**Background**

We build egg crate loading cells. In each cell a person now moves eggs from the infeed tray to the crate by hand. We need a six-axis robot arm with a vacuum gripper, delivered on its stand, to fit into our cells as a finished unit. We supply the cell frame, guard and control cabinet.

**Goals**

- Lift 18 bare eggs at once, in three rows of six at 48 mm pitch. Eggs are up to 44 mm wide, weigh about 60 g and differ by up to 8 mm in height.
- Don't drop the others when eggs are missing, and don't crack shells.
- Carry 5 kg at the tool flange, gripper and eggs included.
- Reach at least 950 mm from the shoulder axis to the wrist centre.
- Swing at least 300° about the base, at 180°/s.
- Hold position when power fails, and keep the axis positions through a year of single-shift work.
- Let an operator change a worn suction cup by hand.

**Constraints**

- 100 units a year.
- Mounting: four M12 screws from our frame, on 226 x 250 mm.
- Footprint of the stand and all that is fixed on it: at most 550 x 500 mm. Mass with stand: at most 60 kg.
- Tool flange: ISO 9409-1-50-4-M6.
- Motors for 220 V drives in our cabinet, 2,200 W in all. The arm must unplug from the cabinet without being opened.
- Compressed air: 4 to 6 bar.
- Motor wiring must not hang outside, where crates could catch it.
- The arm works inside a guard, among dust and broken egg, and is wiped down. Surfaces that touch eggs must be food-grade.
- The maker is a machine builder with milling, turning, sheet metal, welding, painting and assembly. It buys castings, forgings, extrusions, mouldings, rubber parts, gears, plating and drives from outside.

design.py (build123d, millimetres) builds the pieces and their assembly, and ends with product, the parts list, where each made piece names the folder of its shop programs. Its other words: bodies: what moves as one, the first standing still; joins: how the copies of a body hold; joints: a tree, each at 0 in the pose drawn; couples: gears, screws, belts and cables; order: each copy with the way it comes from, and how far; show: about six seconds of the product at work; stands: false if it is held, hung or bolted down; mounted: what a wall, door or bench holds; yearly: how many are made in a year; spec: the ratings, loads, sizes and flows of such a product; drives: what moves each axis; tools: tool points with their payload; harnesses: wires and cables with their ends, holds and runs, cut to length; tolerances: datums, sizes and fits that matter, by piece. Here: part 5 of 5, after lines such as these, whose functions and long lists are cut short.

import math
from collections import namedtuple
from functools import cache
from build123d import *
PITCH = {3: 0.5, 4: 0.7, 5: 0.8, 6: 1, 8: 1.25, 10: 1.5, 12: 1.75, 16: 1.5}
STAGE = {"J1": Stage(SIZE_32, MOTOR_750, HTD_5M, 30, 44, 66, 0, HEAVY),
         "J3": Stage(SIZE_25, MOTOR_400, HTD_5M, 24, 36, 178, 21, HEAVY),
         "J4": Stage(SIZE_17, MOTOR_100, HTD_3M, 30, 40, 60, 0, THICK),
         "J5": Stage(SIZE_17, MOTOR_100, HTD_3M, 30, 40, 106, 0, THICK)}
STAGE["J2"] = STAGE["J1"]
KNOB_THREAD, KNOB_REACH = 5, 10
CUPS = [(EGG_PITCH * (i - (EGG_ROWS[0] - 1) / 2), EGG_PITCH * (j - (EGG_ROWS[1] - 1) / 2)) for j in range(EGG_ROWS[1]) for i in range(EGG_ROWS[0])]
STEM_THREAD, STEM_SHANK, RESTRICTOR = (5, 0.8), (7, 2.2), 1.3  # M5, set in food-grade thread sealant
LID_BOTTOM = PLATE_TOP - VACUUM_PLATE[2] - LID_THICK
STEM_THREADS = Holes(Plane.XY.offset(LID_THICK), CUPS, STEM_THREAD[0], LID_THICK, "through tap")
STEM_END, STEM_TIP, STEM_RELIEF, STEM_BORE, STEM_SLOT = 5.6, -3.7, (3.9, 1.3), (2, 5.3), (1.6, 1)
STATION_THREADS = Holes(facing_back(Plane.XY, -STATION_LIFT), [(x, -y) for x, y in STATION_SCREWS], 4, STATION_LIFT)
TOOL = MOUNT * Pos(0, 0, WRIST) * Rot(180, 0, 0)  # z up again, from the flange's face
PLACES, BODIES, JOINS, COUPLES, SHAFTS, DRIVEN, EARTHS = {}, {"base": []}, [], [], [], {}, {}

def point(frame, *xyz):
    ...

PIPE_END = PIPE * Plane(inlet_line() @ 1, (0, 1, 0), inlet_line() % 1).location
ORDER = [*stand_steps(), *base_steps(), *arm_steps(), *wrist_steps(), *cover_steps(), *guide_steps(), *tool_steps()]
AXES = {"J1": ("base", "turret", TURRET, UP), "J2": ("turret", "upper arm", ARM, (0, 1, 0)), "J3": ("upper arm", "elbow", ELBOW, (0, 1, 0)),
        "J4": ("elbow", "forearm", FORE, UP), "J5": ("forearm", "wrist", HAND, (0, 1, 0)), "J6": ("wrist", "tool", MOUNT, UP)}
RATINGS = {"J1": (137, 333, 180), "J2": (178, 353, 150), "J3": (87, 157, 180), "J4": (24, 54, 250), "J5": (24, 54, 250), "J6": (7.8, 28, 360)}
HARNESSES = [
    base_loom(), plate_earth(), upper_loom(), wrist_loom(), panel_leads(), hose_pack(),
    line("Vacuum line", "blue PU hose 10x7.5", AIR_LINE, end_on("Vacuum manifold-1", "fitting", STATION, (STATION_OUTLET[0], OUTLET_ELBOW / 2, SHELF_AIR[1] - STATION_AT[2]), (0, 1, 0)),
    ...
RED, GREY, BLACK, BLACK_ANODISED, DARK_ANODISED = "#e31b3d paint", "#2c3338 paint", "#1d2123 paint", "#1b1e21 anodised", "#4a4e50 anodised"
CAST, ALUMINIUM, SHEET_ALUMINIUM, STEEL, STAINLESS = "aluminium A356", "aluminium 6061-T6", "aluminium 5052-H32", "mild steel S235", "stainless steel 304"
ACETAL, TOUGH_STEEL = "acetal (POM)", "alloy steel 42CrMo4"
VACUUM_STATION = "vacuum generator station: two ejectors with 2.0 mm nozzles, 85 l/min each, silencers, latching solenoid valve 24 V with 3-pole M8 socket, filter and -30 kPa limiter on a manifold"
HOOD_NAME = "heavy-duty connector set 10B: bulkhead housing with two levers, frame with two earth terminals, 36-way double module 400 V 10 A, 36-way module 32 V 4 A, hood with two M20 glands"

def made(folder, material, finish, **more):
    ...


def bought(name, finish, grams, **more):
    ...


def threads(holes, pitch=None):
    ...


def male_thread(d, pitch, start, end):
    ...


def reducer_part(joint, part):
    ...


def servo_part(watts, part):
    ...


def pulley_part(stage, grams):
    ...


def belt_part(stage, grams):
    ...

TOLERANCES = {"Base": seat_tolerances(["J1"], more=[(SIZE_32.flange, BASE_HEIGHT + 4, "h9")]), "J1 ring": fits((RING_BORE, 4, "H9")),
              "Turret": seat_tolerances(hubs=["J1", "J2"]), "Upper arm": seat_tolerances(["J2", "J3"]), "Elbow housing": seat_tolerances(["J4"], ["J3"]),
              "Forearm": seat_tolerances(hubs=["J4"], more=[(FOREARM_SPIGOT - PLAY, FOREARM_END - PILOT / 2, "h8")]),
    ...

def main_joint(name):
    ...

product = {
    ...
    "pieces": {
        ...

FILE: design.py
        "Motor plate 40": made("motor_plate_40", STEEL, "zinc steel"),
        "Forearm": made("forearm", CAST, RED),
        "Cable tube 17": made("cable_tube_17", ACETAL, "white plastic"),
        "Neck cable bracket": made("neck_cable_bracket", STEEL, "zinc steel"),
        "Wrist support": made("wrist_support", CAST, RED),
        "Wrist cable bracket": made("wrist_cable_bracket", STEEL, "zinc steel"),
        "Wrist housing": made("wrist_housing", CAST, RED),
        "Hand cable bracket": made("hand_cable_bracket", STEEL, "zinc steel"),
        "Flange ring": made("flange_ring", ALUMINIUM, BLACK_ANODISED),
        "Tool flange": made("tool_flange", "aluminium 7075-T6", BLACK_ANODISED),
        "Rear cover": made("rear_cover", STEEL, BLACK),
        "Battery board": made("battery_board", "FR4", "green plastic"),
        "Rear gasket": made("rear_gasket", "foam", "black rubber"),
        "Turret gasket": made("turret_gasket", "foam", "black rubber"),
        "Turret cap": made("turret_cap", "PC-ABS", GREY),
        "Shoulder gasket": made("shoulder_gasket", "foam", "black rubber"),
        "Shoulder cover": made("shoulder_cover", "PC-ABS", GREY),
        "Elbow cap gasket": made("elbow_cap_gasket", "foam", "black rubber"),
        "Elbow cap": made("elbow_cap", "PC-ABS", GREY),
        "Elbow lid gasket": made("elbow_lid_gasket", "foam", "black rubber"),
        "Elbow lid": made("elbow_lid", "PC-ABS", GREY),
        "Wrist cover gasket": made("wrist_cover_gasket", "foam", "black rubber"),
        "Wrist cover": made("wrist_cover", "PC-ABS", GREY),
        "Wrist cap gasket": made("wrist_cap_gasket", "foam", "black rubber"),
        "Wrist cap": made("wrist_cap", "PC-ABS", GREY),
        "Hand cap gasket": made("hand_cap_gasket", "foam", "black rubber"),
        "Hand cap": made("hand_cap", "PC-ABS", GREY),
        "Battery gasket": made("battery_gasket", "foam", "black rubber"),
        "Battery lid": made("battery_lid", "PC-ABS", BLACK),
        "Hose keeper": made("hose_keeper", ALUMINIUM, "aluminium"),
        "Keeper sleeve": made("keeper_sleeve", ACETAL, "white plastic"),
        "Keeper plate": made("keeper_plate", SHEET_ALUMINIUM, "aluminium"),
        "Hose guide": made("hose_guide", ALUMINIUM, "aluminium"),
        "Hose hook": made("hose_hook", ALUMINIUM, "aluminium"),
        "Hook cap": made("hook_cap", ALUMINIUM, DARK_ANODISED),
        "Tool disc": made("tool_disc", ALUMINIUM, "aluminium"),
        "Standoff": made("standoff", ALUMINIUM, "aluminium"),
        "Frame plate": made("frame_plate", ALUMINIUM, "aluminium"),
        "End bracket": made("end_bracket", ALUMINIUM, "aluminium"),
        "Vacuum plate": made("vacuum_plate", ALUMINIUM, "aluminium"),
        "Inlet boss": made("inlet_boss", ALUMINIUM, "aluminium"),
        "Inlet pipe": made("inlet_pipe", STAINLESS, "stainless steel"),
        "Manifold gasket": made("manifold_gasket", "foam", "white rubber"),
        "Manifold lid": made("manifold_lid", SHEET_ALUMINIUM, "aluminium", threads=threads(STEM_THREADS, STEM_THREAD[1])),
        "Cup stem": made("cup_stem", "stainless steel 303", "stainless steel", threads=[male_thread(*STEM_THREAD, STEM_RELIEF[1], STEM_END)]),
        "Suction cup": made("suction_cup", "silicone", "#f26a0f rubber"),
        "Frame foot": made("frame_foot", ALUMINIUM, BLACK_ANODISED),
        "Tie plate": made("tie_plate", SHEET_ALUMINIUM, "aluminium"),
        "Vacuum manifold": bought(VACUUM_STATION, "aluminium", 90, threads=threads(STATION_THREADS)),
        "Ejector": bought(VACUUM_STATION, "#0a5fc8 plastic", 45),
        "Silencer": bought(VACUUM_STATION, "#a9b0b3 plastic", 6),
        "Filter box": bought(VACUUM_STATION, "#b4bbb6 plastic", 110),
        "Solenoid valve": bought(VACUUM_STATION, "#0a3f9a plastic", 40),
        "Grommet": bought("grommet 10 x 16 for 3 mm sheet", "black rubber", 1.5, material="rubber NBR"),
        "Blind grommet": bought("blind grommet 12 for 3 mm sheet", "black rubber", 1, material="rubber NBR"),
        "Diamond pin": bought("diamond locating pin 8 x 20, hardened", "bright steel", 6, material="alloy steel"),
        "Stop pin 6": bought("hardened dowel pin ISO 8734, 6 m6 x 18", "bright steel", 4, material="alloy steel"),
        "Lock nut M4": {"bought": "ISO10511 M4"},
        "J1 reducer housing": reducer_part("J1", "housing"),
        "J1 reducer output": reducer_part("J1", "output"),
        "J1 reducer input": reducer_part("J1", "input"),
        "Servo 750 W stator": servo_part(750, "stator"),
        "Servo 750 W rotor": servo_part(750, "rotor"),

        "Motor pulley 19": pulley_part(STAGE["J1"], 85),
        "Belt 330": belt_part(STAGE["J1"], 10),
        "Clinch stud": {"bought": "STUD M5x12"},
        "Earth stud": {"bought": "STUD M5x12"},
        "Lock nut M5": {"bought": "ISO7040 M5"},
        "Washer M5": {"bought": "ISO7089 M5"},
        "Earth washer": bought("toothed conical lock washer NF E 25-511 Z, M4", "zinc steel", 0.3, material="spring steel"),
        "Earth screw": {"bought": "ISO7380 M4x10"},
        "J2 reducer housing": reducer_part("J2", "housing"),
        "J2 reducer output": reducer_part("J2", "output"),
        "J2 reducer input": reducer_part("J2", "input"),
        "J3 reducer housing": reducer_part("J3", "housing"),
        "J3 reducer output": reducer_part("J3", "output"),
        "J3 reducer input": reducer_part("J3", "input"),
        "Servo 400 W stator": servo_part(400, "stator"),
        "Servo 400 W rotor": servo_part(400, "rotor"),
        "Motor pulley 14": pulley_part(STAGE["J3"], 55),
        "Belt 890": belt_part(STAGE["J3"], 27),
        "Hose union": bought("bulkhead distributor M16 x 1.5, bore 7, push-on 10 mm with nut to four push-in 6 mm", "nickel", 35, threads=[male_thread(16, 1.5, 0, -8)]),
        "Panel socket": bought("M8 panel socket, 3 poles, 60 V 4 A, M16 x 1.5", "nickel", 16, threads=[male_thread(16, 1.5, 0, -8)]),
        "Wrist reducer housing": reducer_part("J4", "housing"),
        "Wrist reducer output": reducer_part("J4", "output"),
        "Wrist reducer input": reducer_part("J4", "input"),
        "Servo 100 W stator": servo_part(100, "stator"),
        "Servo 100 W rotor": servo_part(100, "rotor"),
        "Motor pulley 8": pulley_part(STAGE["J4"], 22),
        "Belt 180": belt_part(STAGE["J4"], 3),
        "Belt 318": belt_part(STAGE["J5"], 5),
        "Servo 50 W stator": servo_part(50, "stator"),
        "Servo 50 W rotor": servo_part(50, "rotor"),
        "J6 reducer housing": reducer_part("J6", "housing"),
        "J6 reducer output": reducer_part("J6", "output"),
        "J6 reducer input": reducer_part("J6", "input"),
        "Rear socket": bought(HOOD_NAME, "#3a3d40 paint", 190),
        "Hood": bought(HOOD_NAME, BLACK, 170),
        "Hood gland": bought(HOOD_NAME, "nickel", 25),
        "Board spacer": bought("spacer sleeve 6 x 3.2 x 4, aluminium", "aluminium", 0.2),
        "Shim ring": bought("shim ring DIN 988, 4 x 8 x 1", "bright steel", 0.3, material="steel"),
        "Guide post": bought("spacer sleeve 10 x 5.3 x 16, aluminium", "aluminium", 2.4),
        "Thumb screw": bought("knurled thumb screw M5 x 10, blackened", "blackened steel", 8, threads=[male_thread(KNOB_THREAD, PITCH[KNOB_THREAD], 0, 0.5 - KNOB_REACH)]),
        "Spacer sleeve": bought("spacer sleeve 8 x 4.3 x 10, aluminium", "aluminium", 1),
        "Vacuum switch": bought("vacuum switch 0 to -101 kPa, 24 V PNP, 4 mm push-in port", "#c9cdce plastic", 15),
        "Hose cuff": bought("swivel distributor, four push-in 6 mm to a compression nut for 1/2 inch tube", "nickel", 32, material="brass"),
        "Push-in fitting": bought("push-in fitting M5 for 4 mm hose", "nickel", 4, threads=[male_thread(5, 0.8, 0, -4)]),
        "Egg": bought("hen's egg", "#f0a068 paint", 60, prop=True),
        "Button screw M3x6, thread lock": {"bought": "ISO7380 M3x6"},
        "Button screw M3x10, thread lock": {"bought": "ISO7380 M3x10"},
        "Button screw M4x8, thread lock": {"bought": "ISO7380 M4x8"},
        "Button screw M4x12": {"bought": "ISO7380 M4x12"},
        "Button screw M4x12, thread lock": {"bought": "ISO7380 M4x12"},
        "Button screw M4x16, thread lock": {"bought": "ISO7380 M4x16"},
        "Button screw M4x25, thread lock": {"bought": "ISO7380 M4x25"},
        "Button screw M5x25, thread lock": {"bought": "ISO7380 M5x25"},
        "Button screw M5x16, thread lock": {"bought": "ISO7380 M5x16"},
        "Button screw M5x35, thread lock": {"bought": "ISO7380 M5x35"},
        "Cap screw M3x10": {"bought": "ISO4762 M3x10"},
        "Cap screw M3x12, thread lock": {"bought": "ISO4762 M3x12"},
        "Cap screw M3x14, thread lock": {"bought": "ISO4762 M3x14"},
        "Cap screw M3x20, thread lock": {"bought": "ISO4762 M3x20"},
        "Cap screw M3x35, thread lock": {"bought": "ISO4762 M3x35"},
        "Cap screw M4x8, thread lock": {"bought": "ISO4762 M4x8"},
        "Cap screw M4x10, thread lock": {"bought": "ISO4762 M4x10"},
        "Cap screw M4x12": {"bought": "ISO4762 M4x12"},
        "Cap screw M4x12, thread lock": {"bought": "ISO4762 M4x12"},
        "Cap screw M4x14, thread lock": {"bought": "ISO4762 M4x14"},
        "Cap screw M4x16, thread lock": {"bought": "ISO4762 M4x16"},
        "Cap screw M4x25, thread lock": {"bought": "ISO4762 M4x25"},
        "Cap screw M5x14, thread lock": {"bought": "ISO4762 M5x14"},
        "Cap screw M5x16, thread lock": {"bought": "ISO4762 M5x16"},
        "Cap screw M5x20, thread lock": {"bought": "ISO4762 M5x20"},
        "Cap screw M6x16, thread lock": {"bought": "ISO4762 M6x16"},
        "Cap screw M10x40, thread lock": {"bought": "ISO4762 M10x40"},
        "Cap screw M12x30, thread lock": {"bought": "ISO4762 M12x30"},
        "Countersunk screw M3x16, thread lock": {"bought": "ISO10642 M3x16"},
        "Countersunk screw M4x10, thread lock": {"bought": "ISO10642 M4x10"},
        "Countersunk screw M4x20, thread lock": {"bought": "ISO10642 M4x20"},
        "Countersunk screw M5x16, thread lock": {"bought": "ISO10642 M5x16"},
        "Countersunk screw M5x25, thread lock": {"bought": "ISO10642 M5x25"},
        "Dowel 3x8": {"bought": "ISO2338 3x8"},
        "Dowel 4x10": {"bought": "ISO2338 4x10"},
        "Dowel 5x12": {"bought": "ISO2338 5x12"},
        "Dowel 5x20": {"bought": "ISO2338 5x20"},
        "Dowel 6x12": {"bought": "ISO2338 6x12"},
        "Dowel 6x24": {"bought": "ISO2338 6x24"},
        "Dowel 8x20": {"bought": "ISO2338 8x20"},
        "O-ring 64": {"bought": "ORING 64x1.5"},
        "O-ring 90": {"bought": "ORING 90x1.5"},
        "O-ring 115": {"bought": "ORING 115x1.5"},
        "Set screw M3x5, thread lock": {"bought": "ISO4026 M3x5"},
        "Set screw M3x6, thread lock": {"bought": "ISO4026 M3x6"},
        "Set screw M5x5, thread lock": {"bought": "ISO4026 M5x5"},
    },
    "bodies": BODIES,
    "joins": JOINS,
    "joints": [*map(main_joint, AXES), *SHAFTS],
    "couples": COUPLES,
    # The 5 kg are all that the flange carries, tool and eggs included; stretched out with them J2 holds 160 N m and J3 66.
    "drives": [{"joint": joint, "by": DRIVEN[joint], "rated": rated, "peak": peak, "speed": speed, "brake": True} for joint, (rated, peak, speed) in RATINGS.items()],
    "tools": [{"on": "Tool flange-1", "at": point(TOOL, 0, 0, 0), "payload_kg": 5}],
    "harnesses": HARNESSES,
    "order": ORDER,
    "show": [{"move": {"J1": 0, "J2": -14, "J3": -8, "J4": 4, "J5": 22, "J6": 0}, "seconds": 1},
             {"move": {"J1": -60, "J2": -10, "J3": -16, "J4": 22, "J5": 26, "J6": -45}, "seconds": 1},
             {"move": {"J1": -175, "J2": 4, "J3": -26, "J4": 4, "J5": 22, "J6": -90}, "seconds": 1.5},
             {"move": {"J1": -175, "J2": 24, "J3": -8, "J4": 4, "J5": -16, "J6": -90}, "seconds": 1},
             {"move": {"J1": -175, "J2": 0, "J3": -18, "J4": 4, "J5": 18, "J6": -90}, "seconds": 0.7},
             {"move": {"J1": 0, "J2": 0, "J3": 0, "J4": 0, "J5": 0, "J6": 0}, "seconds": 1.5}],
    "tolerances": TOLERANCES,
    "stands": False,
    "mounted": ["Bearer-1", "Bearer-2"],  # by their four M12 threads, on the cell's frame, which is left out
    # The mass is an estimate: 38 kg of arm, 2 of tool and 14 of stand top, bearers, bed plate and vacuum station.
    "spec": {"grams": 54000, "volts": 220, "watts": 2200, "mates": [["Tool flange-1", "PCD 50"], ["Bearer-1", "M12"], ["Bearer-2", "M12"]],
             "flows": [{"of": "air", "bar": 0.3, "in": point(TOOL, *CUPS[-1], LID_BOTTOM), "out": point(PIPE_END, 0, 0, -5), "bore": 3}]},  # from the farthest cup's stem to the inlet pipe; the pressure is below the air's
}
